**Product**
Compressor-type air conditioner for outdoor telecom and electrical cabinets, mounted in the cabinet door.

**Who needs it, and why**
Cabinet operators whose electronics overheat in summer. Outdoor air can't be let in because of dust and rain.

**Performance**
- At least 2,500 W of cooling with 35 °C inside and outside
- Runs outdoors from -5 to 55 °C, unattended
- Cabinet air and outdoor air never mix; IP55 when mounted
- Condensate drains to the outside; none enters the cabinet, even if the drain blocks

**Fit**
- Door cutout 517 x 1176 mm
- Customer's mounting flange: twelve M4 screws, 24 mm behind the face that looks into the cabinet
- Overall depth at most 280 mm, projections included
- Mass at most 70 kg
- Lifted by hoist with M8 eye bolts; either one alone must hold the unit

**Connections**
- 220 V, 50 Hz, behind a 16 A breaker; at most 10 A running
- Supply, alarm and RS485 on one 10-way plug, 5.08 mm pitch
- Drain: G1/4 inside thread, underneath
- Temperature shown and set from inside the cabinet

**Safety**
- No opening admits a 12.5 mm probe
- Covers come off only with a tool

**Volume and making**
- 2,000 a year
- We are a general cabinet-climate manufacturer with machining, tube, sheet, welding, finishing and electronics departments. Outside firms supply mouldings, castings, pressings, rubber, motors and refrigeration components.

---

**What the door leaves me**

The cutout fixes the body. At 508 x 1167 mm it has 4.5 mm clear on each side. Depth is the tight dimension, so I start with what must share it.

With 35 °C on both sides, I let the refrigerant boil at 15 °C and condense at about 55 °C. At 55 °C outdoors the condenser will run above 70 °C. That rules out R410A, whose critical point is near 71 °C. R134a still condenses there, at about 24 bar, so I design the circuit for 26 bar.

I aim for 3000 W, which leaves margin over the 2,500 W asked. At 900 m³/h the cabinet air cools by about 3000 / (0.25 x 1.15 x 1006) = 10 K. A rotary compressor of 25.5 cm³ at 2850 rpm sweeps 1.21 l/s. At 24 kg/m³ and 87% filling that is 25 g/s, and at about 130 kJ/kg it takes up 3.3 kW.

**Two air paths in one slim box**

The evaporator has three rows of twelve tubes and a face of 392 x 300 mm. The condenser has two rows of thirty and a face of 392 x 750 mm. Each fan wheel is 250 mm across.

My first idea is the cabinet half above and the outdoor half below. The heights add up to 300 + 750 + 2 x 250 = 1550 mm, which is too tall. So the condenser must stand behind the cabinet's air path.

Each fan needs 136 mm between its wall and its cover. Two fans back to back would take 276 mm with the sheets, and 294 mm with the terminal plug in front and the panel ribs behind. That breaks the depth limit. I put the inner fan at the top front and the outer fan at the bottom rear. The compressor, 130 mm in diameter, shares the bottom bay, which has the full depth.

Cabinet air enters the round grille at the top, runs down the partition, passes forward through the evaporator and leaves by slanted slots. Outdoor air enters low, rises behind the partition and leaves through the condenser. I choose centrifugal fans because they throw air along the wall; an axial fan would blow straight at it.

An upright partition behind the inner fan would leave the rising outdoor air only 44 mm in front of the condenser. At 1050 m³/h that means 13 m/s and about 100 Pa of velocity pressure. I lean the partition forward towards its foot, which opens the entry to 85 mm and 7 m/s. The cabinet air gains too, since its passage is widest at the top, where it arrives.

**Sheet, seams and rain**

The case is 1.2 mm galvanised steel, spot-welded and powder coated. Case, partition and covers come to about 22 kg. In 2 mm they would add 15 kg, and the unit would pass 70 kg. Both roof seams are welded end to end and ground flush. The inner seams are sealed and water-tested while they still lie open.

At 2,000 a year I want no dedicated tools for flat sheet, so most of it is laser cut and bent. The upper cover has 185 square holes and 130 slots, and the outdoor panel 689 air openings. Those two, and the lower cover with them, go to the turret punch, which is quick at rows of like holes. Fins are another matter: 1,773 per unit is 3.5 million a year, which pays for a stamping die. The bell-mouthed inlet rings are drawn in a press, because a brake can't form them. Foam sheet is cut on steel-rule dies.

The covers meet at z 330, and the shelf's front flange backs both edges there. The lower cover has outdoor air behind it, so it gets the thick seal: a 16 mm sponge squeezed to 10.8 mm, about a third.

**Water**

The pan lies under the coil and the cold pipes beside it. It is wider than the opening between the case's lips, so I notch the lips to let it in. If the hose clogs, water spills at z 387 through a standpipe and a rubber check valve into the outdoor bay, which has weep holes. The collars round the two pipes that pass through the pan end 5 mm higher, and the rim 13 mm higher.

**Refrigerant circuit and shaking**

Coils are copper hairpins expanded into aluminium fins. At 26 bar the expanded tube carries 2.6 x 7.54 / (2 x 0.38) = 26 MPa, and its belled mouths 29 MPa, under the 33 MPa or so that piping codes allow annealed copper at 90 °C. Headers are 16 x 1.5 copper, with turned brass caps and reducers. A capillary and a two-way distributor feed the evaporator.

The compressor's torque pulses at 47.5 Hz. Bolted solid, it would shake the case, so it floats on three rubber grommets round steel sleeves. Discharge and suction pipes have long loops to follow it.

**Electrics**

Board, capacitors and terminal sit in the cabinet's dry air, and cables pass the partition through glands. The compressor draws 7.6 A at most and each fan 0.7 A, so 9.0 A in all. By nominal rating that suits 1.5 mm² wire, a 12 A fuse and the 12 A plug; their derating at 55 °C has still to be checked. The board slows the outer fan in cold weather, which keeps up the condensing pressure. In great heat it slows the inner fan before the pressure switch trips.

Compressor, fans, drier, pressure switch, capacitors, sensors, glands, rubber parts and fasteners are bought.

**Order of assembly**

1. Press in nuts and studs; weld, coat, seal and water-test the case.
2. Fit linings, coil rails, hose and pan.
3. Slide in the compressor from behind with its suction line, and lay the outdoor cables on the partition.
4. Build each coil on the bench. Hang the condenser from behind; lower the evaporator from the front through pan and shelf.
5. Braze the last joints, test, evacuate, charge and pinch off.
6. Fit fans, control tray and the remaining wiring, then the covers.

**Check against the brief**

- Cooling 2,500 W: 3000 W rated, 3.3 kW calculated; to be tested.
- -5 to 55 °C unattended: to be tested in a climate chamber, which must also settle the control thresholds.
- Separate air and IP55: continuous seals and sealed seams; to be tested. The drain is still an open 9 mm way between the two airs; it needs a trap or check valve, which isn't in the model yet.
- Condensate: to be tested. With the hose blocked, the overflow is the pan's lowest way out, but its check valve must open under a small head of water and shut against fan pressure. The air must not carry drops past the pan either.
- Cutout: met, 508 x 1167 mm. The lifting holes' plugs stand 1.5 mm above the roof and still pass.
- Flange: met, twelve blind M4 nuts 24 mm behind the front.
- Depth 280 mm: met, 250 mm from terminal plug to panel ribs, without the customer's wires.
- Mass 70 kg: met, 58 kg specified; my tally of the pieces with oil is nearer 61 kg.
- Lifting: to be load-tested, also from one bolt alone, where the unit hangs askew. Each socket is laid out for 600 N, the whole unit, or 17 MPa in the thread core. A channel under the roof leads the pull through the roof's flanges to the sides. Roof, channel and welds must first be calculated for the askew pull and the hoist's jerk.
- 10 A: met by calculation at 9.0 A; to be measured. Whether the start passes the 16 A breaker and the fuse isn't shown; the starting current must be set against their curves.
- Plug, drain thread, and display towards the cabinet: met, with ten ways at 5.08 mm, G1/4 inside thread in the base, and two digits with four keys.
- 12.5 mm probe: met, no air opening is wider than 10 mm, and the drain thread's core is 11.8 mm.
- Tool-only covers: met, all are screwed.

Weak spots: the pipes' natural frequencies are only estimated and want a tap test on the first unit. The compressor sleeves press on the bed with about 120 MPa, which is high for soft sheet; a wider foot on each must bring it down. The pan's floor has no fall, so a film of water stays in it; it must be given one towards the drain.

design.py (build123d, millimetres) builds the pieces and their assembly, and ends with product, the parts list, where each made piece names the folder of its shop programs. Its other words: bodies: what moves as one, the first standing still; joins: how the copies of a body hold; joints: a tree, each at 0 in the pose drawn; holds_by: the pair that keeps a setting, or hand, or load; followers: pushed along until they touch; springs: their two ends; cables: drawn only; order: each copy with the way it comes from, and how far; show: about six seconds of the product at work; stands: false if it is held, hung or bolted down; mounted: what a wall, door or bench holds; yearly: how many are made in a year; spec: the ratings, loads, sizes and flows of such a product; drives: what moves each axis; tools: tool points with their payload; harnesses: wires and cables with their ends, holds and runs, cut to length; fills: oil, gas, sand, potting or vacuum in a vessel, not drawn; tolerances: datums, sizes and fits that matter, by piece. Part 1 of 5:

FILE: design.py
"""Outdoor cabinet air conditioner, 3000 W, 220 V AC.

x runs right from the middle, y back from the face of the covers, z up from the underside.
Case, end plates and pipes are drawn in this frame; fans, compressor and repeated pieces about their own axes.
"""

from math import atan2, cos, degrees, hypot, pi, radians, sin, sqrt, tan

from build123d import *


LEFT, RIGHT, FORE, AFT, DOWN, UP = (-1, 0, 0), (1, 0, 0), (0, -1, 0), (0, 1, 0), (0, 0, -1), (0, 0, 1)
STANDING = (Align.CENTER, Align.CENTER, Align.MIN)

# ---- Sheet and fasteners
SHEET = 1.2  # every bend has an inside radius of one thickness
FOLD = 2 * SHEET
WELD_GAP, WELD_FLANGE, CORNER_EAR, SPIGOT_PLAY = 0.3, 18, 1, 0.2
M3_CLEAR, M4_CLEAR, M4_WIDE, M4_LOOSE, M4_CORE, TAP_RUNOUT = 3.2, 4.5, 5, 5.5, 3.3, 2.5
SCREW_LAND, NUT_LAND = 8, 10  # from a hole to the edge
NUT_HOLE, FOOT_NUT_HOLE, STUD_HOLE = 5.4, 8.7, 4
NUT_BODY, BLIND_BARREL, BLIND_THREAD = (7.9, 2), (5.2, 10), 7  # diameters and heights of the clinch nuts
COVER_STANDOFF_D, BOARD_STANDOFF_D, BOARD_STANDOFF = 7.1, 4.2, 10
LOCK_WASHER_T, LUG_T, CLINCH_DEPTH, STUD_L, STUD_LEAD = 0.5, 0.8, 0.9, 12, 0.45
WELD_STUD_L, WELD_STUD_FOOT, WELD_STUD_CLEAR, COLLAR_NUT, NUT_COLLAR = 8, (5.5, 0.8), 6.5, (7, 4.5), (10, 1)  # the foot's and the collar's diameter and height

# ---- Case
WIDTH, DEPTH, HEIGHT = 508, 232, 1167
HALF = WIDTH / 2
INNER = HALF - SHEET
FRONT, REAR = 12, DEPTH - SHEET  # outer faces of the lips
LIP = 20
OPENING = HALF - LIP
LIP_SPAN = (WELD_GAP - OPENING, OPENING - WELD_GAP)
FLANGE_Y = 24  # clinch nuts for the door flange; they are blind, so that no rain gets in
FLANGE_ZS = (79, 360, HEIGHT - 360, HEIGHT - 79)
FLANGE_XS = (-100, 100)
WEEP_D, WEEPS = 8, [(x, 212) for x in (-225, 40, 130, 225)]
LIFT_X, LIFT_Y = 235, 112  # two M8 sockets for eye bolts
LIFT_W, LIFT_LEG, LIFT_T = 44, 16, 2  # the channel that carries them
BOSS_D, BOSS_SPIGOT, BOSS_H, BOSS_CHAMFER = 18, 14, 24, 0.5
EYE_THREAD, EYE_PITCH, EYE_CORE, EYE_DEPTH = 8, 1.25, 6.8, 14  # for DIN 580 M8
BLANKING_L, BLANKING_HEAD, BLANKING_SLOT = 8, (12, 11, 1.5), (7, 1.2, 2)  # the head's diameters and height

# ---- Covers
SEAM_Z, SEAM_GAP, COVER_INSET, COVER_RETURN = 330, 1, 2, 10
COVER_X = (COVER_INSET - HALF, HALF - COVER_INSET)
UPPER_Z = (SEAM_Z + SEAM_GAP / 2, HEIGHT - COVER_INSET)
LOWER_Z = (COVER_INSET, SEAM_Z - SEAM_GAP / 2)
SCREW_EDGE = 11
SIDE_SCREW_X, END_SCREW_XS = HALF - SCREW_EDGE, (-175, 175)
LOWER_SCREW_ZS, UPPER_SCREW_ZS, SEAM_SCREW_Z = (78, 280), (460, 1057), 339.5
UPPER_SCREWS = [(s * SIDE_SCREW_X, z) for s in (-1, 1) for z in UPPER_SCREW_ZS] + [(x, z) for x in END_SCREW_XS for z in (SEAM_SCREW_Z, HEIGHT - SCREW_EDGE)]
LOWER_SCREWS = [(s * SIDE_SCREW_X, z) for s in (-1, 1) for z in LOWER_SCREW_ZS] + [(x, SCREW_EDGE) for x in END_SCREW_XS]
GASKET_T, GASKET_W = 3, 18
SPONGE_T, SPONGE_W, SPONGE_INSET = 16, 20, 1.5  # the lower cover's gasket
STIFFENER_Z, STIFFENER_L, STIFFENER_CROWN, STIFFENER_H, STIFFENER_FOOT = 284, 460, 20, 11, 12  # behind the lower cover
GRILLE_HOLE, GRILLE_PITCH = 10, 12
GRILLE_ROWS = (7, 9, 11, 13, 15, 15, 15, 15, 15, 15, 15, 13, 11, 9, 7)
SLOT_W, SLOT_PITCH, SLOT_ANGLE, SLOT_RISE, SLOT_COUNT = 10, 17, 45, 42, 22
SLOT_END_RISES = (25, 13)  # the two short slots at each end of a row
SLOT_ROWS, SLOT_ROW_PITCH, OUTLET_Z = 5, 53, 536

# ---- Outdoor panel
PANEL_SCREW_ZS = [HEIGHT / 2 + 240 * k for k in range(-2, 3)]
PANEL_SCREW_XS = (-175, 0, 175)
PANEL_SCREWS = [(s * SIDE_SCREW_X, z) for s in (-1, 1) for z in PANEL_SCREW_ZS] + [(x, z) for x in PANEL_SCREW_XS for z in (SCREW_EDGE, HEIGHT - SCREW_EDGE)]
VENT, VENT_PITCH, VENT_COUNT, VENT_BANKS, BANK_PITCH = (39, 7), (42, 12), (9, 14), 4, 189
PANEL_RIB_W, PANEL_RIB_H, PANEL_RIB_R = 8, 4.5, 3  # the flat top of each rib
INNER_RIB_L, OUTER_RIB_L, OUTER_RIB_OFFSET = 360, 440, 21  # within the condenser's seal and beyond it; from the fins' ends

# ---- Fans: heights count from the wall that carries the bracket
INNER_FAN = (-107, 1018)
OUTER_FAN = (105, 170)
WHEEL_D, WHEEL_EYE, FAN_H, BLADES, FAN_SCREW_CIRCLE = 250, 172, 100, 7, 58
WHEEL_T, WHEEL_BACK, SHROUD_Z, SHROUD_BEND, BLADE_CAMBER = 2, 18, (77, 85), 10, ((90, 0), (105, -24), (123, -44))  # the camber by radius and angle
FAN_FLANGE, FAN_THREAD, FAN_TUBE, FAN_SHAFT_D = (76, 10), 9, (28, 62), 10  # diameters and heights
FAN_OUTLET_BOX, FAN_TIE_PITCH = (10, 12), 10
FAN_CORE, FAN_CORE_Z, FAN_COILS, FAN_CUP_D, FAN_CUP_Z, FAN_CUP_WALL = (80, 28), 38, (72, 40, 46), 92, (12, 70), 6
BRACKET_T, BRACKET_CROWN, BRACKET_H, FAN_PLATE = 2, 130, 15, 228
BRACKET_FOOT, BRACKET_EAR = 14, 34  # the foot between the posts, and its width at each
POST_AF, POST_PITCH, FAN_POST, POST_THREAD = 8, 200, 129, 13
RING_T, RING_THROAT, RING_BELL, RING_DEPTH, RING_CORNER = 1, 164, 15, 25, 6
SEAL_T, SEAL_FITTED, INLET_SEAL = 6, 4, (224, 200)  # the air seals are drawn at their free thickness, from the cover inward
RING_AT = BRACKET_T + FAN_POST
FAN_ROOM = SHEET + 135  # from the wall to the cover
POST_SPOTS = [(i * POST_PITCH / 2, j * POST_PITCH / 2) for i in (-1, 1) for j in (-1, 1)]
FAN_SCREWS = [(FAN_SCREW_CIRCLE / 2 * cos(radians(a)), FAN_SCREW_CIRCLE / 2 * sin(radians(a))) for a in range(45, 360, 90)]
FAN_RAIL_Y, FAN_RAIL_W, FAN_RAIL_LEG = REAR - FAN_ROOM, 24, 12
FAN_OUTLET, FAN_TIE_X = (45, 5), FAN_PLATE / 2 - 12  # radius and height at which the lead leaves the motor, and its tie

# ---- Wall between cabinet air and outdoor air
SHELF_Z, SHELF_BACK, SEAM_RAIL = 375, 96, 67
PARTITION_Y, SLOPE_Z = SHEET + FAN_ROOM, (400, 720)
SLOPE = hypot(PARTITION_Y - SHELF_BACK, SLOPE_Z[1] - SLOPE_Z[0])
SLOPE_PLANE = Plane((0, SHELF_BACK, SLOPE_Z[0]), RIGHT, (0, SLOPE_Z[0] - SLOPE_Z[1], PARTITION_Y - SHELF_BACK))
RIB_H, RIB_Z, RIB_OFFSET = 20, (725, 1155), 6  # beside the inner fan's studs
LINING_T, BLOCK_T, LINING_GAP, GLAND_ROOM = 5, 12, 2, 32
BEAD_W, BEAD_T = 2 * FOLD, 3.2  # seam sealant
GLAND_HOLE, GLAND_H, SMALL_GLAND_HOLE, SMALL_GLAND_H = 16.3, 25, 12.3, 22  # gland holes M16 and M12
COMPRESSOR_GLAND = (236, 1005)
SMALL_GLANDS = FAN_GLAND, SWITCH_GLAND, SENSOR_GLAND = [(236, 960), (124, 785), (86, 785)]
GROMMET_WALL, GROMMET_LIP, RUBBER_GRIP = 2, 2.5, 1  # the grip: how much smaller than its pipe a sealing bore is

# ---- Both coils
TUBE_D, TUBE_WALL = 7.94, 0.4  # 5/16 inch
EXPANDED_D, EXPANDED_WALL = 8.3, 0.38  # the legs, once a bullet has been pushed through them
COLLAR_D = EXPANDED_D - 0.1  # the holes of fins and end plates as made; the legs stretch them
BELL_BORE, BELL_WALL, BELL_DEPTH, BELL_CONE = 8.05, 0.36, 7, 1.5  # the brazing socket at each mouth
TUBE_PITCH = 25
ROW_PITCH = TUBE_PITCH * sin(radians(60))
FIN_T, FIN_PITCH, FINS = 0.15, 2, 197
FIN_GAP = 0.3  # between neighbouring packs
COIL_X = (-186, 208)  # between the end plates
PACK_LENGTH = (FINS - 1) * FIN_PITCH + FIN_T
PACK_X = COIL_X[1] - PACK_LENGTH
TUBE_MOUTH_X, HAIRPIN_LEG, BEND_LEG = COIL_X[0] - 10, 407, 8
BELL_FLOOR_X = TUBE_MOUTH_X + BELL_DEPTH
LAP, BRAZE_PLAY = 10, 0.1
HEADER_X, HEADER_D, HEADER_WALL, HEADER_END, STUB = -225, 16, 1.5, 18, 32
PLUG_SPIGOT, PLUG_SPIGOT_D, PLUG_HEAD, PLUG_CHAMFER, DISCHARGE_BORE, LIQUID_BORE = 8, 12.9, 4, 0.5, 9.6, 6.45

# ---- Evaporator: three rows, two circuits
EVAP_Y, EVAP_ROWS, EVAP_TUBES = 49, 3, 12
EVAP_Z = (OUTLET_Z - EVAP_TUBES * TUBE_PITCH / 2, OUTLET_Z + EVAP_TUBES * TUBE_PITCH / 2)
EVAP_FRONT, EVAP_BACK, EVAP_TOP, EVAP_PAD_W, HEADER_SLOT = 16, 88, EVAP_Z[1] + LINING_T, 60, (20, 24)
RAIL_FLANGE_L, RAIL_STUD_Y, RAIL_STUD_ZS = 205, EVAP_BACK + 10, (570, 700)
EVAP_REACH, HANGER, HANGER_SCREW = OPENING - 1, 28, (222, EVAP_TOP + 19)
EVAP_TAB, EVAP_SCREW_XS, EVAP_SCREW_YS = 19, (COIL_X[0] - 11, COIL_X[1] + 11), (38, 60)
PAN_REACH, PAN_FRONT, PAN_Z, PAN_H, PAN_PLAY = 242, 6, SHELF_Z + LINING_T, 20, 1
PAN_RIM = PAN_Z + PAN_H
PAN_SCREW_Z, DRAIN_NOTCH, PAN_LINING_REACH, PAN_BAFFLE_H = PAN_Z + 13, (14, 5), 211, 15
DRIP_LIP_T, DRIP_LIP_FOOT, DRIP_LIP_RISE, DRIP_LIP_PRESS, DRIP_LIP_HOLE = 0.6, 14, 2.6, 0.4, 9
PAN_LIFT = 42  # how far above its seat the pan goes in
PAN_GATE_X, PAN_GATE_Z = PAN_REACH + 1.5 * PAN_PLAY, (PAN_Z - PAN_PLAY, PAN_RIM + PAN_LIFT + 2 * PAN_PLAY)  # its way through the sides' lips
UPSTAND_DS, UPSTAND_H, BUSH_GRIP, BUSH_BRIM = (22, 12), 12, 8, 1  # round header and tail
DRAIN, DRAIN_D, SPOUT_WALL, HOSE_D, HOSE_Z, HOSE_LAP = (160, 70), 12, 1, 16, (15, 355), 15  # well outside the door flange
SPOUT_L = PAN_Z + SHEET - HOSE_Z[1] + HOSE_LAP
OVERFLOW, OVERFLOW_Z = (228, DRAIN[1]), PAN_Z + 7  # lower than every other way out of the pan
DUCKBILL_CUFF, DUCKBILL_L, DUCKBILL_WALL, DUCKBILL_GRIP, DUCKBILL_SLIT = 10, 18, 1, 0.5, 0.2
DRAIN_THREAD, DRAIN_PITCH, DRAIN_CORE, DRAIN_THREAD_DEPTH = 13.16, 1.337, 11.8, 10  # G1/4
SOCKET_D, SOCKET_BORE, SOCKET_LEAD = 20, 9, (0.6, 2)
CLIP_T, CLIP_W, CLIP_EAR, CLIP_EARS, CLIP_INSET = 0.8, 8, (6.4, 4), 6, 3  # hose clips
TAIL_Z, TAIL_D, TAIL_WALL = 255, 6, 0.9  # both connections are brazed well clear of the shelf's grommets
DISTRIBUTOR_Z, DISTRIBUTOR_D, DISTRIBUTOR_H, DISTRIBUTOR_LAP = 455, 16, 22, 6
DISTRIBUTOR_NECK, DISTRIBUTOR_CONE, DISTRIBUTOR_HOLES = 10, (5, 9), (15, 11)  # depths of inlet and outlets
LEAD_D, LEAD_WALL, LEAD_R, LEAD_OFFSET, BUSH, BUSH_WALL = 5, 0.5, 10, 3.5, 10, 1.4

# ---- Condenser: two rows, two circuits
COND_Y, COND_ROWS, COND_TUBES, COND_SPLIT = DEPTH - 28, 2, 30, 13
COND_PACKS = 3  # each row of fins is stacked in three lengths
COND_Z = (365, 365 + COND_TUBES * TUBE_PITCH)
COND_FRONT, COND_BACK, COND_EAR = COND_Y - 24, COND_Y + 21.5, 18
COND_SCREW_XS, COND_SCREW_ZS = (-208, 222), (COND_Z[0] - 10, COND_Z[1] + 10)
COND_MIDDLE = (sum(COIL_X) / 2, sum(COND_Z) / 2)
COND_BRACKET_H, COND_BRACKET_T, COND_SEAL_T = 40, 2, 8
STAY_Z, STAY_REACH = COND_Z[0] - COND_EAR, 50  # a foot of the left end plate steadies both long pipes

# ---- Compressor: heights count from the underside of its foot, the vane lies along +x
COMPRESSOR, COMPRESSOR_Z, COMPRESSOR_TURN = (-125, 132), 32, -15
BED_T, BED_H, BED_X, BED_Y, BED_FOOT = 2, 16, (-184, -26), (44, 220), 16
FOOT_CIRCLE, FOOT_T, FOOT_ARM, FOOT_HOLE, FOOT_WASHER, FOOT_WASHER_T, FOOT_BOLT_L = 160, 3, 32, 19, (22, 6.6), 2, 40
CUSHION_R, CUSHION_H, CUSHION_WAIST, CUSHION_BARB = 14, 27, (12, 6), (11.5, 9.5)  # the grommet's radius and height; its waist's; its barb's radii
CUSHION_PLAY, CUSHION_COLLAR = 1, 2  # round the sleeve and under the washer; the height of the collar that centres the grommet on the bed
SLEEVE_D, SLEEVE_WALL, SLEEVE_H = 12, 2.5, CUSHION_H + CUSHION_PLAY
SHELL_R, SHELL_WALL, SHELL_TOP, CAP_H, CAP_CORNER, CAP_LAP = 65, 3, 270, 26, 10, 13
SHELL_BORE_R = SHELL_R - SHELL_WALL
DISCHARGE_STUB_D, DISCHARGE_STUB, DISCHARGE_MOUTH = 12.7, 32, 288
PUMP_Z, PUMP_R, PUMP_PLATE, PUMP_BORE, ECCENTRICITY = (48, 76), 48, 10, 58, 5.5  # 25.5 cm3 a turn
PUMP_MIDDLE, PUMP_H = sum(PUMP_Z) / 2, PUMP_Z[1] - PUMP_Z[0]
PUMP_ARMS = ((-48, 18), (90, 120), (210, 240))  # degrees, from and to
PUMP_BOLT_D, PUMP_BOLT_R, PUMP_BOLT_ANGLES = 5, 42, (50, 130, 200, 280)
HUB_R, LOWER_HUB = (16, 14), 26  # radii of the journals' hubs at root and tip
SHAFT_D, SHAFT_FOOT, ECCENTRIC_D, ECCENTRIC_H, THRUST_D, THRUST_OFFSET, OIL_FILM = 20, 20, 32, 18, 25.5, 2.5, 0.03
OIL_BORE, OIL_HOLE, OIL_GROOVE, OIL_PADDLE = 8, 3, (1.6, 40), (0.6, 20)  # the groove's width and lead; the paddle's thickness and length
OIL_HOLE_ZS = (PUMP_Z[0] - PUMP_PLATE / 2, PUMP_MIDDLE, PUMP_Z[1] + PUMP_PLATE / 2)
PISTON_R = PUMP_BORE / 2 - ECCENTRICITY - OIL_FILM
VANE_T, VANE_L, SPRING_D, SPRING_WIRE = 4, 25, 13, 0.9
VANE_TIP = PISTON_R - ECCENTRICITY
SPRING_X = (VANE_TIP + VANE_L, SHELL_BORE_R - 0.35)
PORT_D, PORT_R, PORT_ANGLE, REED_T, REED_LIFT, RETAINER_T = 8, 28, 15, 0.3, 2.5, 2
REED_HEAD, RETAINER_X, RETAINER_BEND, VALVE_RIVET = 11, (-3, 22, 31), 40, (2.5, 1.5)  # the retainer's tip, bend and root; the rivet head's radius and height
MUFFLER_R, MUFFLER_H, MUFFLER_T, MUFFLER_MOUTH = 36, 13, 1, 19
MOTOR_Z, ROTOR_R, AIR_GAP, STATOR_FLATS = (135, 215), 30.5, 0.5, 117
STATOR_SLOTS, STATOR_SLOT, SLOT_MOUTH = 24, ((33, 4.4), (48, 7.6)), 2  # radius and width at both ends of a slot
END_WINDING_R, END_WINDING, WINDING_REACH, SLOT_CORNER = 44, (23, 20, 7), 23, 3
ROTOR_BARS, BAR_D, BAR_R, END_RING_R, END_RING_H = 30, 4, 27.5, (16.5, 30), 12
LOWER_WEIGHT, UPPER_WEIGHT, WEIGHT_PIN_D, WEIGHT_PIN_ANGLE = 19, 5, 5, 50
PIN_D, PIN_REACH, CLUSTER_H, MOTOR_LEAD_D, MOTOR_LEAD_PITCH, HERMETIC_D = 3.2, 16, 8, 2.6, 5, 26
SUCTION_ANGLE, ELBOW_D, ELBOW_R, NOZZLE_D, NOZZLE_L = -30, 16, 22, 22, 11
ACCUMULATOR_OFFSET, ACCUMULATOR_R, ACCUMULATOR_Z, SUCTION_MOUTH = 104, 32, (105, 245), 262
ACCUMULATOR_WALL, ACCUMULATOR_CONE, SADDLE_Z, SADDLE = 1.5, 16, 195, (26, 16)
STANDPIPE_TOP, BLEED_D, BLEED_Z, BAFFLE_Z, BAFFLE_HOLES, BAFFLE_HOLE, BAFFLE_HOLE_R = 210, 1.2, 114, 222, 6, 9, 21
HERMETIC_AT, PROTECTOR_AT, PROTECTOR_D, PROTECTOR_H, PROTECTOR_KEY, TAB_CIRCLE, EARTH_TAB = (30, -15), (30, 19), 22, 13, 4, 14, (47, 0)
EARTH_TAB_H, HERMETIC_TAB_H, PROTECTOR_TAB_H = 12, 17, 21
TERMINAL_COVER_H, COVER_NOSE = 27, 84
COVER_OUTLINE = [(10, -36), (42, -36), (COVER_NOSE, -10), (COVER_NOSE, 10), (42, 36), (10, 36)]
COVER_STUD, COVER_STUD_H = (32, 2), 34
COVER_WALL, COVER_CORNER, COVER_EDGE, COVER_LEDGE, PROTECTOR_SEAT = 2, 6, 4, 1, (24, 3)
MAT_T, MAT_FITTED, MAT_RIM, SEAL_WASHER = 2, 1.6, (1.2, 5), (10, 4, 1.5)  # the gasket under the cover, its rim's width and height; the washer under the nut
ENTRY_Z, ENTRY_NOTCH, ENTRY_LIP, ENTRY_GRIP = 8, 12, (1.5, 2), 0.5  # the cable's way into the cover
ANCHOR_L, ANCHOR_W, ANCHOR_STEP, ANCHOR_BARB, ANCHOR_TIE, ANCHOR_TURN = 14, 8, (3, 4), 1.5, 8.5, 8  # the tongue to which the cable is tied; it steps over the grommet

# ---- Pipes: outside diameter, wall, bend radius
DISCHARGE, LIQUID, SUCTION, CAPILLARY = (9.52, 0.7, 20), (6.35, 0.7, 13), (12.7, 0.7, 26), (4, 1, 28)
DISCHARGE_LOOP_X, DISCHARGE_LOOP_Z = -165, (170, 346)
SUCTION_DROP, SUCTION_LOOP_Z, LAGGING_T, LAGGING_TOP = (-125, 28), (150, 340), 6, SHELF_Z - 5
CHARGE_Z, CHARGE_START, CHARGE_REACH, CHARGE_RISE, PINCH = 220, 9, 38, 55, 10
TEE_RUN, TEE_BRANCH, TEE_WALL = 18, 17, 0.8  # from its middle to each mouth
LIQUID_Z, CAPILLARY_Z, CAPILLARY_TURNS, CAPILLARY_PITCH = 320, 50, 4, 4.5  # 1.05 m of bore 2 passes about 25 g/s from 15 bar, 5 K subcooled
TIE_BAND, TIE_HEAD, TIE_PLAY = (1, 3.6), 5, 0.05
DRIER, DRIER_Z, DRIER_D, DRIER_L = (HEADER_X + CAPILLARY_TURNS * CAPILLARY_PITCH, 110), 110, 19, 100
DRIER_WALL, DRIER_SCREENS, SCREEN_HOLE, SCREEN_RINGS = 0.8, (24, 76), 1.5, ((3, 6), (6, 12))  # radius and count of each ring of holes
P_CLIP_BAND, P_CLIP_LINER, P_CLIP_GRIP, P_CLIP_W, P_CLIP_LAND = 0.6, 0.9, 0.2, 10, 6
P_CLIP_T, P_CLIP_TAB = P_CLIP_BAND + P_CLIP_LINER, 2 * P_CLIP_BAND
BUNDLE_ROOM = (CAPILLARY_TURNS * CAPILLARY_PITCH, 4.5)  # what the curved turns take up in their clip
DRIER_STAY_T, DRIER_STAY_Y, DRIER_STAY_LAND = 2, DRIER[1] - DRIER_D / 2 - P_CLIP_T, 7
DRIER_STAY_SCREWS = DRIER_SCREW, BUNDLE_SCREW = [(-229, DRIER_Z + DRIER_L / 2), (-237, CAPILLARY_Z + CAPILLARY[2])]
SWITCH_D, SWITCH_ZS, SWITCH_H = 16, (22, 25, 36), 50  # heights of the capsule's neck, floor and top
SWITCH_SOCKET, SWITCH_WELL, SWITCH_PIN, SWITCH_PINS = (16, 10), (14, 8, 12), (0.8, 1.5, 8), 6  # for a two-way Superseal 1.5 plug

# ---- Controller
CONTROL_Z = 1049
WINDOW_X, WINDOW, WINDOW_R = 168.5, (117, 80), 10
DISPLAY_X, BEZEL, BEZEL_T, DIGITS = 151, (76, 48), 1, (36, 26)
KEYS = [(27, z) for z in (-15, -5, 5, 15)]
LAMPS = [(-24, z) for z in (-10, 0, 10)]
KEY_HOLE, LAMP_HOLE, BEZEL_CORNER, BEZEL_PLAY, PLATE_PLAY = 4, 3, 1.5, 0.3, 0.5
DIGIT, DIGIT_PITCH, DIGIT_SLANT, SEGMENT_W, SEGMENT_DEPTH, DECIMAL_POINT = (11, 19), 17, 8, 2, 0.3, (7, -10)
TERMINAL_X, TERMINAL_WAYS, TERMINAL_PITCH, TERMINAL_EAR = 203, 10, 5.08, 29  # pluggable terminal, 5.08 pitch
TERMINAL_CUTOUT, TERMINAL_FLANGE, TERMINAL_SEAT = (12, 51.5), (16, 66, 4), 1.5
TERMINAL_BODY, TERMINAL_MOUTH, TERMINAL_GRIP = 20, 8.2, 0.04
TERMINAL_CORNER, TERMINAL_WALL, TERMINAL_WELL, TERMINAL_HEAD = 3, 0.9, 8, 6
TERMINAL_PLUG, TERMINAL_BEVEL = (15, 11), (4, 2)
WIRE_ENTRY, WIRE_ENTRY_X, CLAMP_HOLE, CLAMP_Z = (4.5, 3.2, 7), 3, (1.8, 2), 5  # the hole's radius and depth
PLATE_SCREWS = [(100, CONTROL_Z - 35.5), (100, CONTROL_Z + 35.5)]
PLATE_X, PLATE_CROWN, PLATE_FOOT, PLATE_POST = (88, 232), 114, 18, 120
PLATE_POSTS = [(x, CONTROL_Z + s * 67) for x in (100, 212) for s in (-1, 1)]
PLATE_FOOT_Y = PARTITION_Y - SHEET - PLATE_POST
BOARD_T, BOARD_CORNER = 1.6, 2
DISPLAY_BOARD, DISPLAY_HOLES = (80, 102), [(i * 33, j * 45) for i in (-1, 1) for j in (-1, 1)]

# ---- Control tray
TRAY_X, TRAY_Z, TRAY_WALL, TRAY_RIM = (60, 222), (815, 1136), 80, 12
TRAY_Y, TRAY_MIDDLE = PARTITION_Y - SHEET, sum(TRAY_X) / 2
TRAY_STUDS = [(TRAY_MIDDLE + s * 60, 827) for s in (-1, 1)]
TRAY_GROMMETS = FAN_GROMMET, AIR_GROMMET = [(116, 1005), (90, 847)]
COIL_GROMMET, CABLE_GROMMET_D, CABLE_SLOT = (-222, 46), 6, 6.5
BOARD_AT, BOARD, BOARD_HOLES = (TRAY_MIDDLE, 895), (150, 110), [(i * 70, j * 50) for i in (-1, 0, 1) for j in (-1, 1)]
TAB, TAB_GRIP = (0.8, 6.3), 6  # flat push-on tab, DIN 46244
CAPACITOR_AT, CAPACITOR_D, CAPACITOR_H = (TRAY_MIDDLE, 1078), 50, 95
CAPACITOR_POLES, CAPACITOR_TABS, CAPACITOR_TAB_H, CAPACITOR_EDGE, CAPACITOR_CUP = 20, 8, 13, 2, (7, 4)
STRAP_W, STRAP_REACH, PAD_L, PAD_FITTED = 20, 36, 60, 2
STRAP_STUDS = [(CAPACITOR_AT[0] + s * STRAP_REACH, CAPACITOR_AT[1]) for s in (-1, 1)]
FAN_CAPACITORS, CAPACITOR_EAR = [(TRAY_MIDDLE + s * 55, 1055) for s in (-1, 1)], 2.5
BOX_CAPACITOR, BOX_EAR, BOX_DROP, BOX_TABS, BOX_TAB_H = (38, 19, 29), (10, 11), 18, 24, 38
EARTHS = {"supply": (234, PARTITION_Y, 1095), "compressor": (234, PARTITION_Y, 1040), "outer fan": (234, PARTITION_Y, 925), "inner fan": (82, TRAY_Y, 966)}
BONDS = {  # the earth lead of each sheet that comes off: the tab on the sheet, the tab on the side, the lead's length and where its slack lies
    "Upper cover": (("Upper cover-1", (200, SHEET, 785), AFT), ("Right side-1", (INNER, 75, 785), LEFT), 150, (200, 62, 752)),
    "Lower cover": (("Cover stiffener-1", (200, SHEET + STIFFENER_H, STIFFENER_Z), AFT), ("Right side-1", (INNER, 40, 215), LEFT), 150, (197, 56, 238)),
    "Outdoor panel": (("Outdoor panel-1", (-224, REAR, 895), FORE), ("Left side-1", (-INNER, 165, 960), RIGHT), 150, (-208, 158, 922)),
    "Controller plate": (("Controller plate-1", (222, FOLD, 1089), AFT), ("Right side-1", (INNER, 60, 1135), LEFT), 130, (196, 55, 1112)),
}
TAB_FOOT = (8, 0.8)
PROBE_D, PROBE_L, AIR_SENSOR_Z, COIL_SENSOR_Z, SENSOR_TIE_Z = 5, 25, 905, 520, 635
PROBE_STANDOFF, PROBE_JAW, PROBE_MOUTH, PROBE_PAD, PROBE_CLIP_L = 7, 1.2, 3, (1.5, 16), 12
POCKET_D, POCKET_L, POCKET_INSET = 6, 28, 1  # the pockets of the coils' probes; the condenser's lies just inside the crown of a bend

# ---- Cables
COMPRESSOR_CABLE_D, FAN_CABLE_D, SWITCH_CABLE_D, SENSOR_CABLE_D, SIGNAL_BUNDLE_D, EARTH_WIRE_D, MOUNT_H = 8, 5.7, 5.7, 3.2, 7.7, 3, 4.5
MOUNT_PAD, MOUNT_BRIDGE, MOUNT_SLOT, LUG_D = (19, 19, 1.5), 9, (4.5, 1.8), 11
CABLE_LOOP, CABLE_LOOP_AT = 150, (10, 110, 298)  # the compressor's cable hangs in a loop, which takes up the shaking and sheds rain: its length and lowest point
FAN_PLUG, FAN_PLUG_TIES = (243.5, 110, 285), 130  # the plug pair in the outer fan's lead, between two ties
GLAND_GRIP, JACKET_END = 8, 33  # from the partition
JACKET_IN = 10  # from the terminal cover's nose
CONTROL_PLUGS = {"J1": (22, 48), "J2": (-14.5, 48), "J3": (-58, 48), "J4": (44, 48),  # pin 1, from the board's middle
                 "J5": (-58, -48), "J6": (-47, -48), "J11": (-34, -48), "J7": (-16.5, -48), "J8": (10, -48), "J9": (38, -48)}
DISPLAY_PLUG = (-18, -43)
DISPLAY_LINES = {"KEYS": "grey", "LATCH": "white", "SHIFT": "orange", "DATA": "yellow", "+5V": "red", "GND": "black"}
SIGNAL_LINES = {"ALARM_NO": "violet", "ALARM_COM": "grey", "ALARM_NC": "orange", "RS485_A": "yellow", "RS485_B": "white", "GND": "black"}


# ======================================================================== Places


def facing(y):
    """The plane at y as seen from the front: x and z across it, its normal forward."""
    return Plane.XZ.offset(-y)


def level(z):
    return Plane.XY.offset(z)


def across(x):
    return Plane.YZ.offset(x)


def frame(point, axis=UP):
    """A plane at the point with its normal along the axis."""
    return Plane(point, AFT if abs(axis[0]) == 1 else RIGHT, axis)


def at(point, axis=UP, turn=0):
    return Location(frame(point, axis)) * Rot(Z=turn)


def polar(radius, angle, centre=(0, 0)):
    return centre[0] + radius * cos(radians(angle)), centre[1] + radius * sin(radians(angle))


def evap_tube(row, k):
    """y and z of tube k, counted upward, in a row, counted from the front. Rows are staggered by half a pitch."""
    return EVAP_Y + (row - (EVAP_ROWS - 1) / 2) * ROW_PITCH, EVAP_Z[0] + (k + 0.75 - row % 2 / 2) * TUBE_PITCH


def cond_tube(row, k):
    return COND_Y + (row - (COND_ROWS - 1) / 2) * ROW_PITCH, COND_Z[0] + (k + 0.25 + row % 2 / 2) * TUBE_PITCH


def between(a, b, x):
    """The place of a U whose legs lie in the tubes a and b."""
    return at((x, (a[0] + b[0]) / 2, (a[1] + b[1]) / 2), RIGHT, degrees(atan2(b[1] - a[1], b[0] - a[0])))


# The evaporator's circuits start in the middle of the front row and end at the foot and the head of the back row.
EVAP_SPLIT = EVAP_TUBES // 2 - 1
EVAP_HAIRPINS = [(evap_tube(r, k), evap_tube(r, k + 1)) for r in range(EVAP_ROWS) for k in range(0, EVAP_TUBES, 2)]
EVAP_BENDS = [(evap_tube(r, k), evap_tube(r, k + 1)) for r in range(EVAP_ROWS) for k in range(1, EVAP_TUBES - 1, 2) if k != EVAP_SPLIT]
EVAP_BENDS += [(evap_tube(r, k), evap_tube(r + 1, k)) for r, k in ((0, 0), (0, EVAP_TUBES - 1), (1, EVAP_SPLIT), (1, EVAP_SPLIT + 1))]
EVAP_INLETS = [evap_tube(0, k) for k in (EVAP_SPLIT, EVAP_SPLIT + 1)]
EVAP_OUTLETS = [evap_tube(2, k) for k in (0, EVAP_TUBES - 1)]

# The condenser's circuits start in the middle of the back row and meet in the middle of the front row.
COND_HAIRPINS = [(cond_tube(r, k), cond_tube(r, k + 1)) for r in range(COND_ROWS) for k in range(0, COND_TUBES, 2)]
COND_BENDS = [(cond_tube(r, k), cond_tube(r, k + 1)) for r in range(COND_ROWS) for k in range(1, COND_TUBES - 1, 2) if k != COND_SPLIT]
COND_BENDS += [(cond_tube(0, k), cond_tube(1, k)) for k in (0, COND_TUBES - 1)]
COND_INLETS = [cond_tube(1, k) for k in (COND_SPLIT, COND_SPLIT + 1)]
COND_OUTLETS = [cond_tube(0, k) for k in (COND_SPLIT, COND_SPLIT + 1)]

COMPRESSOR_PLACE = at((*COMPRESSOR, COMPRESSOR_Z), turn=COMPRESSOR_TURN)
SUCTION_PLANE = Plane((0, 0, PUMP_MIDDLE), z_dir=(*polar(1, SUCTION_ANGLE), 0))
WEIGHT_SEATS = (at((0, 0, MOTOR_Z[0] - END_RING_H), DOWN), at((0, 0, MOTOR_Z[1] + END_RING_H), turn=180))
FEET = [polar(FOOT_CIRCLE / 2, a, COMPRESSOR) for a in (0, 120, 240)]
ACCUMULATOR = polar(ACCUMULATOR_OFFSET, COMPRESSOR_TURN + SUCTION_ANGLE, COMPRESSOR)
DISCHARGE_DROP = (DISCHARGE_LOOP_X, COND_INLETS[0][0])
SWITCH_AT = (HEADER_X, COND_OUTLETS[1][0], COND_OUTLETS[1][1] + HEADER_END + PLUG_HEAD)
SUCTION_RISER = (HEADER_X, EVAP_OUTLETS[0][0])
TAIL_RISER = (HEADER_X, EVAP_INLETS[0][0])
CAPILLARY_COIL = ((DRIER[0] + HEADER_X) / 2, (DRIER[1] + EVAP_INLETS[0][0]) / 2)
BUNDLE = (CAPILLARY_COIL[0] - CAPILLARY_PITCH / 4, DRIER_STAY_Y + P_CLIP_TAB - P_CLIP_T - BUNDLE_ROOM[1] / 2)  # the turns, at the back of the coil
FAN_PLACES = [at((INNER_FAN[0], PARTITION_Y, INNER_FAN[1]), FORE), at((OUTER_FAN[0], FAN_RAIL_Y, OUTER_FAN[1]), AFT)]
FAN_RAIL_XS = [OUTER_FAN[0] + s * POST_PITCH / 2 for s in (-1, 1)]
FAN_RAIL_ZS = [OUTER_FAN[1] + s * POST_PITCH / 2 for s in (-1, 1)]
RIB_XS = [INNER_FAN[0] + s * POST_PITCH / 2 + RIB_OFFSET for s in (-1, 1)]
PARTITION_STUDS = [(INNER_FAN[0] + x, INNER_FAN[1] + z) for x, z in POST_SPOTS] + PLATE_POSTS + TRAY_STUDS
CAPACITOR_STUDS = STRAP_STUDS + FAN_CAPACITORS
AIR_SENSOR = (TRAY_X[0] - PROBE_STANDOFF, AIR_GROMMET[0], AIR_SENSOR_Z)
COIL_SENSOR = (HEADER_X - LEAD_OFFSET, TAIL_RISER[1] + (LEAD_D + POCKET_D) / 2, COIL_SENSOR_Z)
COND_SENSOR = (BELL_FLOOR_X - BEND_LEG - TUBE_PITCH / 2 + POCKET_INSET,  # on a bend halfway along the upper circuit
               cond_tube(0, 0)[0] + (TUBE_D + POCKET_D) / 2, cond_tube(0, COND_TUBES - 2)[1] - TUBE_PITCH / 2)
BANK_ZS = [COND_MIDDLE[1] + (k - (VENT_BANKS - 1) / 2) * BANK_PITCH for k in range(VENT_BANKS)]
PANEL_RIBS = {  # their middles, by their length
    INNER_RIB_L: [(COND_MIDDLE[0], z + BANK_PITCH / 2) for z in BANK_ZS[:-1]],
    OUTER_RIB_L: [(0, COND_Z[0] - OUTER_RIB_OFFSET), (0, COND_Z[1] + OUTER_RIB_OFFSET)],
}
RAIL_STUDS = [at((s * INNER, RAIL_STUD_Y, z), (-s, 0, 0)) for s in (-1, 1) for z in RAIL_STUD_ZS]


def behind_partition(x, z, lean=0):
    """A plane on the outdoor face of the partition. Its x axis points up, and leans to the right by the angle."""
    share = min(max((z - SLOPE_Z[0]) / (SLOPE_Z[1] - SLOPE_Z[0]), 0), 1)
    normal = -SLOPE_PLANE.z_dir if 0 < share < 1 else Vector(AFT)
    return Plane(at((x, SHELF_BACK + SHEET + share * (PARTITION_Y - SHELF_BACK), z), tuple(normal), lean - 90))


# The tie mounts of each cable, on its way to the control board: the copy that carries each, and its plane, x along the cable.
# Outdoors they are welded lugs; in the cabinet's dry air, adhesive pads.
TIE_LUGS = {
    "compressor": [("Partition-1", behind_partition(43 + 41 * k, 387 + 128 * k, 15)) for k in range(5)],
    "outer fan": [*[("Right side-1", Plane((INNER, FAN_PLUG[1], FAN_PLUG[2] + s * FAN_PLUG_TIES / 2), UP, LEFT)) for s in (-1, 1)],
                  *[("Partition-1", behind_partition(FAN_GLAND[0], 420 + 140 * k)) for k in range(4)]],
    "switch": [("Partition-1", behind_partition(HEADER_X, 780, 180)), *[("Partition-1", behind_partition(-165 + 115 * k, 690, 90)) for k in range(3)]],
    "condenser sensor": [("Partition-1", behind_partition(HEADER_X, 980 - 100 * k, 180)) for k in range(2)],
}
TIE_MOUNTS = {
    "coil sensor": [*[("Evaporator top-1", Plane((-150 + 95 * k, COIL_GROMMET[1], EVAP_TOP + SHEET), RIGHT, UP)) for k in range(3)],
                    ("Control tray-1", Plane((TRAY_X[0] + SHEET, 70, TRAY_Z[0] + 11), UP, RIGHT))],
    "signals": [("Right side-1", Plane((INNER, 50, 960), DOWN, LEFT))],
    "supply earth": [("Right side-1", Plane((INNER, 88, 1110), UP, LEFT))],
    "compressor earth": [("Right side-1", Plane((INNER, 68, 1045), UP, LEFT))],
}
MOUNTS = [mount for row in TIE_MOUNTS.values() for mount in row]
LUGS = [lug for row in TIE_LUGS.values() for lug in row]


# ======================================================================== Features that many pieces share


def flange(plane, edge, where, length, span, t=SHEET, ear=0):
    """A square bend and its leg at an edge (left, right, low, high) of a sheet that lies on the plane.
    where: the leg's outer face; length: outside, negative against the normal; ear: how far the leg overhangs its bend."""
    way, along = (plane.x_dir, plane.y_dir) if edge in ("left", "right") else (plane.y_dir, plane.x_dir)
    out = way * (1 if edge in ("right", "high") else -1)
    rise = plane.z_dir * (1 if length > 0 else -1)
    centre = plane.origin + way * where + along * sum(span) / 2 + plane.z_dir * t / 2 + rise * 1.5 * t - out * 2 * t
    section, half = Plane(centre, out, out.cross(rise)), (span[1] - span[0]) / 2
    with BuildPart() as part:
        with BuildSketch(section):
            Circle(2 * t)
            Circle(t, mode=Mode.SUBTRACT)
            Rectangle(3 * t, 3 * t, align=(Align.MIN, Align.MAX), mode=Mode.INTERSECT)
        extrude(amount=half, both=True)
        with BuildSketch(section), Locations((t, 0)):
            Rectangle(t, abs(length) - 2 * t, align=Align.MIN)
        extrude(amount=half + ear, both=True)
    return part.part


def panel(plane, u, v, t=SHEET, ear=0, openings=(), **flanges):
    """A sheet on the plane, u and v from outside to outside, with the outlines of its openings. Each flange is a length, or (length, from, to)."""
    flat_u = (u[0] + 2 * t * ("left" in flanges), u[1] - 2 * t * ("right" in flanges))
    flat_v = (v[0] + 2 * t * ("low" in flanges), v[1] - 2 * t * ("high" in flanges))
    edges = {"left": (u[0], flat_v), "right": (u[1], flat_v), "low": (v[0], flat_u), "high": (v[1], flat_u)}
    sizes = {edge: (size[0], size[1:]) if isinstance(size, tuple) else (size, edges[edge][1]) for edge, size in flanges.items()}
    with BuildSketch() as blank, Locations((flat_u[0], flat_v[0])):
        Rectangle(flat_u[1] - flat_u[0], flat_v[1] - flat_v[0], align=Align.MIN)
    with BuildPart() as part:
        extrude(plane * Face(blank.face().outer_wire(), openings), amount=t, dir=plane.z_dir, clean=False)
        if flanges:
            add([flange(plane, edge, edges[edge][0], *size, t, ear) for edge, size in sizes.items()], clean=not openings)
    return part.part


def pattern(shape, points):
    """The outline of a punch at each of the points."""
    return [Pos(*point) * shape.wire() for point in points]


def pierce(plane, points, d, t=SHEET):
    """Cuts round holes through the sheet on the plane, in the piece that is being built."""
    with BuildSketch(plane) as holes, Locations(*points):
        Circle(d / 2)
    extrude(holes.sketch, amount=t, mode=Mode.SUBTRACT)


def cut_pan_gate(plane, t):
    """Notches the piece that is being built, so that the drain pan passes."""
    with BuildSketch(plane) as gate, Locations((0, sum(PAN_GATE_Z) / 2)):
        Rectangle(2 * PAN_GATE_X, PAN_GATE_Z[1] - PAN_GATE_Z[0])
    extrude(gate.sketch, amount=t, mode=Mode.SUBTRACT)


def strip(plane, points, t=SHEET, radius=None):
    """The section of a strip that is bent along the points of its middle line."""
    points = [Vector(p) for p in points]
    normals = [(b - a).normalized().rotate(Axis.Z, 90) for a, b in zip(points, points[1:])]
    mitres = [normals[0], *((a + b) / (1 + a.dot(b)) for a, b in zip(normals, normals[1:])), normals[-1]]
    sides = {s: [p + m * (s * t / 2) for p, m in zip(points, mitres)] for s in (1, -1)}
    with BuildSketch(plane) as section:
        with BuildLine():
            for s, side in sides.items():
                FilletPolyline(*side, radius=[(radius or t) + t * (s * a.cross(b).Z < 0) for a, b in zip(normals, normals[1:])])
            for end in (0, -1):
                Line(sides[1][end], sides[-1][end])
        make_face()
    return section.sketch


def hat(plane, crown, height, foot, t=SHEET):
    """A top-hat section that stands on the plane's x axis; outside sizes."""
    half = [(crown / 2 - t / 2, height - t / 2), (crown / 2 - t / 2, t / 2), (crown / 2 + foot, t / 2)]
    return strip(plane, [(-x, y) for x, y in reversed(half)] + half, t)


def turned(*outline):
    """A round piece about z, from the (radius, z) corners of its section."""
    with BuildPart() as part:
        with BuildSketch(Plane.XZ):
            Polygon(*outline, align=None)
        revolve(axis=Axis.Z)
    return part.part


def sleeve(outside, bore, length, z=0):
    return turned((bore / 2, z), (outside / 2, z), (outside / 2, z + length), (bore / 2, z + length))


def drilled(d, depth, point):
    """What a drill takes out, going up z from the face at z = 0."""
    return turned((0, 0), (d / 2, 0), (d / 2, depth), (0, depth + d / 2 / tan(radians(point / 2))))


def swept(path, d, wall):
    with BuildPart() as part:
        with BuildSketch(Plane(path @ 0, z_dir=path % 0)):
            Circle(d / 2)
            Circle(d / 2 - wall, mode=Mode.SUBTRACT)
        sweep(path=path)
    return part.part


def pipe(points, d, wall, radius):
    with BuildLine() as path:
        FilletPolyline(*points, radius=radius)
    return swept(path.wire(), d, wall)


def u_tube(leg):
    """A U over one tube pitch, its mouths on z = 0."""
    r = TUBE_PITCH / 2
    with BuildLine(Plane.XZ) as path:
        Line((-r, 0), (-r, leg))
        ThreePointArc((-r, leg), (0, leg + r), (r, leg))
        Line((r, leg), (r, 0))
    return swept(path.wire(), TUBE_D, TUBE_WALL)


def round_holes(points, d):
    return pattern(Circle(d / 2), points)


def grille_rows(centre):
    """The first hole of each row of a round grille, and the holes in that row."""
    return [((centre[0] - (count - 1) / 2 * GRILLE_PITCH, centre[1] + (row - (len(GRILLE_ROWS) - 1) / 2) * GRILLE_PITCH), count) for row, count in enumerate(GRILLE_ROWS)]


def grille_holes(centre):
    return pattern(Rectangle(GRILLE_HOLE, GRILLE_HOLE), [(x + k * GRILLE_PITCH, z) for (x, z), count in grille_rows(centre) for k in range(count)])


def slot_middles():
    """The middles of the slanted slots, by their length between centres."""
    rows = [OUTLET_Z + (r - (SLOT_ROWS - 1) / 2) * SLOT_ROW_PITCH for r in range(SLOT_ROWS)]
    full, *shorts = (rise / sin(radians(SLOT_ANGLE)) for rise in (SLOT_RISE, *SLOT_END_RISES))
    middles = {full: [((k - (SLOT_COUNT - 1) / 2) * SLOT_PITCH, z) for z in rows for k in range(SLOT_COUNT)]}
    for k, short in enumerate(shorts):
        x = (k + (SLOT_COUNT + 1) / 2) * SLOT_PITCH
        middles[short] = [polar(s * (short - full) / 2, SLOT_ANGLE, (s * x, z)) for s in (-1, 1) for z in rows]
    return middles


def outlet_slots():
    return [slot for length, spots in slot_middles().items() for slot in pattern(SlotCenterToCenter(length, SLOT_W, rotation=SLOT_ANGLE), spots)]


# ======================================================================== Case


def make_right_side():
    with BuildPart() as part:
        add(panel(across(INNER), (FRONT, REAR), (0, HEIGHT), left=-LIP, right=-LIP))
        pierce(across(INNER), [(FLANGE_Y, z) for z in FLANGE_ZS], NUT_HOLE)
        pierce(facing(FRONT + SHEET), [(SIDE_SCREW_X, z) for z in LOWER_SCREW_ZS + UPPER_SCREW_ZS], COVER_STANDOFF_D)
        pierce(facing(REAR), [(SIDE_SCREW_X, z) for z in PANEL_SCREW_ZS], NUT_HOLE)
        cut_pan_gate(facing(FRONT + SHEET), SHEET)
    return part.part


def make_left_side():
    with BuildPart() as part:
        mirror(make_right_side(), about=Plane.YZ)
    return part.part


def case_end(z, way):
    """Top or base: a tray between the sides, with lips that run on from theirs. z: its outer face; way: 1 if the lips rise."""
    plane = level(z if way > 0 else z - SHEET)
    lip = (way * LIP, *LIP_SPAN)
    with BuildPart() as part:
        add(panel(plane, (-INNER, INNER), (FRONT, REAR), left=way * WELD_FLANGE, right=way * WELD_FLANGE, low=lip, high=lip))
        pierce(plane, [(x, FLANGE_Y) for x in FLANGE_XS], NUT_HOLE)
        pierce(facing(FRONT + SHEET), [(x, z + way * SCREW_EDGE) for x in END_SCREW_XS], COVER_STANDOFF_D)
        pierce(facing(REAR), [(x, z + way * SCREW_EDGE) for x in PANEL_SCREW_XS], NUT_HOLE)
    return part.part


def make_top():
    with BuildPart() as part:
        add(case_end(HEIGHT, -1))
        pierce(level(HEIGHT - SHEET), [(s * LIFT_X, LIFT_Y) for s in (-1, 1)], BOSS_SPIGOT + SPIGOT_PLAY)
    return part.part


def make_roof_weld():
    """One run from lip to lip fills the groove between top and right side, and the slits at both corners. It is ground flush and coated with the case."""
    depth = REAR - FRONT
    with BuildPart() as part:
        with BuildSketch(level(HEIGHT - SHEET)), Locations((LIP_SPAN[1], FRONT + depth / 2)):
            Rectangle(INNER - LIP_SPAN[1], depth - 2 * SHEET, align=(Align.MIN, Align.CENTER))
            fillet(vertices().group_by(Axis.X)[-1], SHEET)
            Rectangle(INNER - FOLD - LIP_SPAN[1], depth - 2 * FOLD, align=(Align.MIN, Align.CENTER), mode=Mode.SUBTRACT)
        extrude(amount=SHEET)
        add(make_top(), mode=Mode.SUBTRACT)
    return part.part

def make_lifting_beam():
    """A channel under the top that leads the pull of the eye bolts into the sides. Its four corners are welded shut; the beads are not drawn"""
    reach = INNER - SHEET
    with BuildPart() as part:
        add(panel(level(-LIFT_T), (-reach, reach), (-LIFT_W / 2, LIFT_W / 2), LIFT_T, left=-LIFT_LEG, right=-LIFT_LEG, low=-LIFT_LEG, high=-LIFT_LEG))
        pierce(level(-LIFT_T), [(s * LIFT_X, 0) for s in (-1, 1)], BOSS_SPIGOT + SPIGOT_PLAY, LIFT_T)
    return part.part


def make_lifting_boss():
    """Its mouth, on z = 0, is flush with the top; the hole is blind, so that no rain gets in."""
    neck, r = SHEET + LIFT_T, BOSS_SPIGOT / 2
    with BuildPart() as part:
        add(turned((0, 0), (r - BOSS_CHAMFER, 0), (r, BOSS_CHAMFER), (r, neck), (BOSS_D / 2, neck), (BOSS_D / 2, BOSS_H), (0, BOSS_H)))
        add(drilled(EYE_CORE, EYE_DEPTH + TAP_RUNOUT, 140), mode=Mode.SUBTRACT)
        Cylinder(EYE_THREAD / 2, EYE_DEPTH, align=STANDING, mode=Mode.SUBTRACT)
    return part.part


def make_blanking_plug():
    rim, crown, height = BLANKING_HEAD
    with BuildPart() as part:
        add(turned((0, -BLANKING_L), (EYE_THREAD / 2, -BLANKING_L), (EYE_THREAD / 2, 0), (rim / 2, 0), (crown / 2, height), (0, height)))
        with Locations((0, 0, height)):
            Box(*BLANKING_SLOT, mode=Mode.SUBTRACT)
    return part.part


def make_base():
    with BuildPart() as part:
        add(case_end(0, 1))
        pierce(level(0), WEEPS, WEEP_D)
        pierce(level(0), [DRAIN], HOSE_D + SPIGOT_PLAY)
    return part.part


def make_shelf():
    """Floor of the cabinet-air side; its front flange is the rail behind the covers' seam."""
    plane = level(SHELF_Z - SHEET)
    with BuildPart() as part:
        add(panel(plane, (-INNER, INNER), (FRONT, SHELF_BACK), left=WELD_FLANGE, right=WELD_FLANGE, low=(-SEAM_RAIL, *LIP_SPAN), high=WELD_FLANGE))
        pierce(facing(FRONT + SHEET), [(x, SEAM_SCREW_Z) for x in END_SCREW_XS], COVER_STANDOFF_D)
        for point, d in ((SUCTION_RISER, HEADER_D), (TAIL_RISER, TAIL_D), (DRAIN, DRAIN_D), (OVERFLOW, DRAIN_D)):
            pierce(plane, [point], d + 2 * GROMMET_WALL)
    return part.part


def make_partition():
    """It leans back, so that each air stream has most room where it enters its coil."""
    low, high, flat = SHELF_BACK + SHEET / 2, PARTITION_Y + SHEET / 2, INNER - FOLD
    line = [(low, SHELF_Z), (low, SLOPE_Z[0]), (high, SLOPE_Z[1]), (high, HEIGHT - 1.5 * SHEET), (PARTITION_Y + WELD_FLANGE, HEIGHT - 1.5 * SHEET)]
    slope = Plane((0, *line[1]), RIGHT, SLOPE_PLANE.z_dir).offset(-SHEET / 2)
    wall = facing(PARTITION_Y + SHEET)
    with BuildPart() as part:
        extrude(strip(Plane.YZ, line), amount=flat, both=True)
        for edge, x in (("left", -INNER), ("right", INNER)):
            add(flange(facing(SHELF_BACK + SHEET), edge, x, -WELD_FLANGE, (SHELF_Z, SLOPE_Z[0] - FOLD)))
            add(flange(slope, edge, x, -WELD_FLANGE, (FOLD, SLOPE - FOLD)))
            add(flange(wall, edge, x, -WELD_FLANGE, (SLOPE_Z[1] + FOLD, HEIGHT - WELD_FLANGE - 1)))
        pierce(wall, PARTITION_STUDS + [(x, z) for x, y, z in EARTHS.values() if y == PARTITION_Y], STUD_HOLE)
        pierce(wall, [COMPRESSOR_GLAND], GLAND_HOLE)
        pierce(wall, SMALL_GLANDS, SMALL_GLAND_HOLE)
    return part.part


def make_partition_rib():
    """With it the inner fan rocks at 69 Hz or more, above its own speed and the compressor's."""
    return panel(Plane.XY, (0, WELD_FLANGE), (0, RIB_Z[1] - RIB_Z[0]), left=RIB_H)


def make_compressor_bed():
    with BuildPart() as part:
        extrude(hat(frame((sum(BED_X) / 2, sum(BED_Y) / 2, SHEET), FORE), BED_X[1] - BED_X[0], BED_H - SHEET, BED_FOOT, BED_T), amount=(BED_Y[1] - BED_Y[0]) / 2, both=True)
        pierce(level(BED_H - BED_T), FEET, FOOT_NUT_HOLE, BED_T)
    return part.part


def make_fan_rail():
    tab = (WELD_FLANGE, 2 * FOLD - FAN_RAIL_W / 2, FAN_RAIL_W / 2 - 2 * FOLD)
    with BuildPart() as part:
        add(panel(facing(0), (-FAN_RAIL_W / 2, FAN_RAIL_W / 2), (SHEET, SHELF_Z - SHEET), left=FAN_RAIL_LEG, right=FAN_RAIL_LEG, low=tab, high=tab))
        pierce(facing(0), [(0, z) for z in FAN_RAIL_ZS], STUD_HOLE)
    return part.part


def make_right_coil_rail():
    """It carries the evaporator and shuts the way round its end. It hides the partition's seam, so it goes on its studs once that is sealed and inspected."""
    plane, top = facing(EVAP_BACK + SHEET), EVAP_TOP + HANGER
    with BuildPart() as part:
        add(panel(plane, (COIL_X[1], INNER), (SHELF_Z + WELD_GAP, top), right=(-WELD_FLANGE, top - RAIL_FLANGE_L, top)))
        pierce(plane, [HANGER_SCREW], NUT_HOLE)
        pierce(across(INNER - SHEET), [(RAIL_STUD_Y, z) for z in RAIL_STUD_ZS], WELD_STUD_CLEAR)
    return part.part


def make_left_coil_rail():
    with BuildPart() as part:
        mirror(make_right_coil_rail(), about=Plane.YZ)
    return part.part


def coil_bracket(screw_x):
    """An angle that carries an ear of the condenser; the wall is at x = 0."""
    reach = INNER - abs(screw_x)
    with BuildPart() as part:
        add(panel(facing(0), (0, reach + NUT_LAND), (-COND_BRACKET_H / 2, COND_BRACKET_H / 2), COND_BRACKET_T, left=-WELD_FLANGE))
        pierce(facing(0), [(reach, 0)], NUT_HOLE, COND_BRACKET_T)
    return part.part


def make_left_coil_bracket():
    return coil_bracket(COND_SCREW_XS[0])


def make_right_coil_bracket():
    return coil_bracket(COND_SCREW_XS[1])
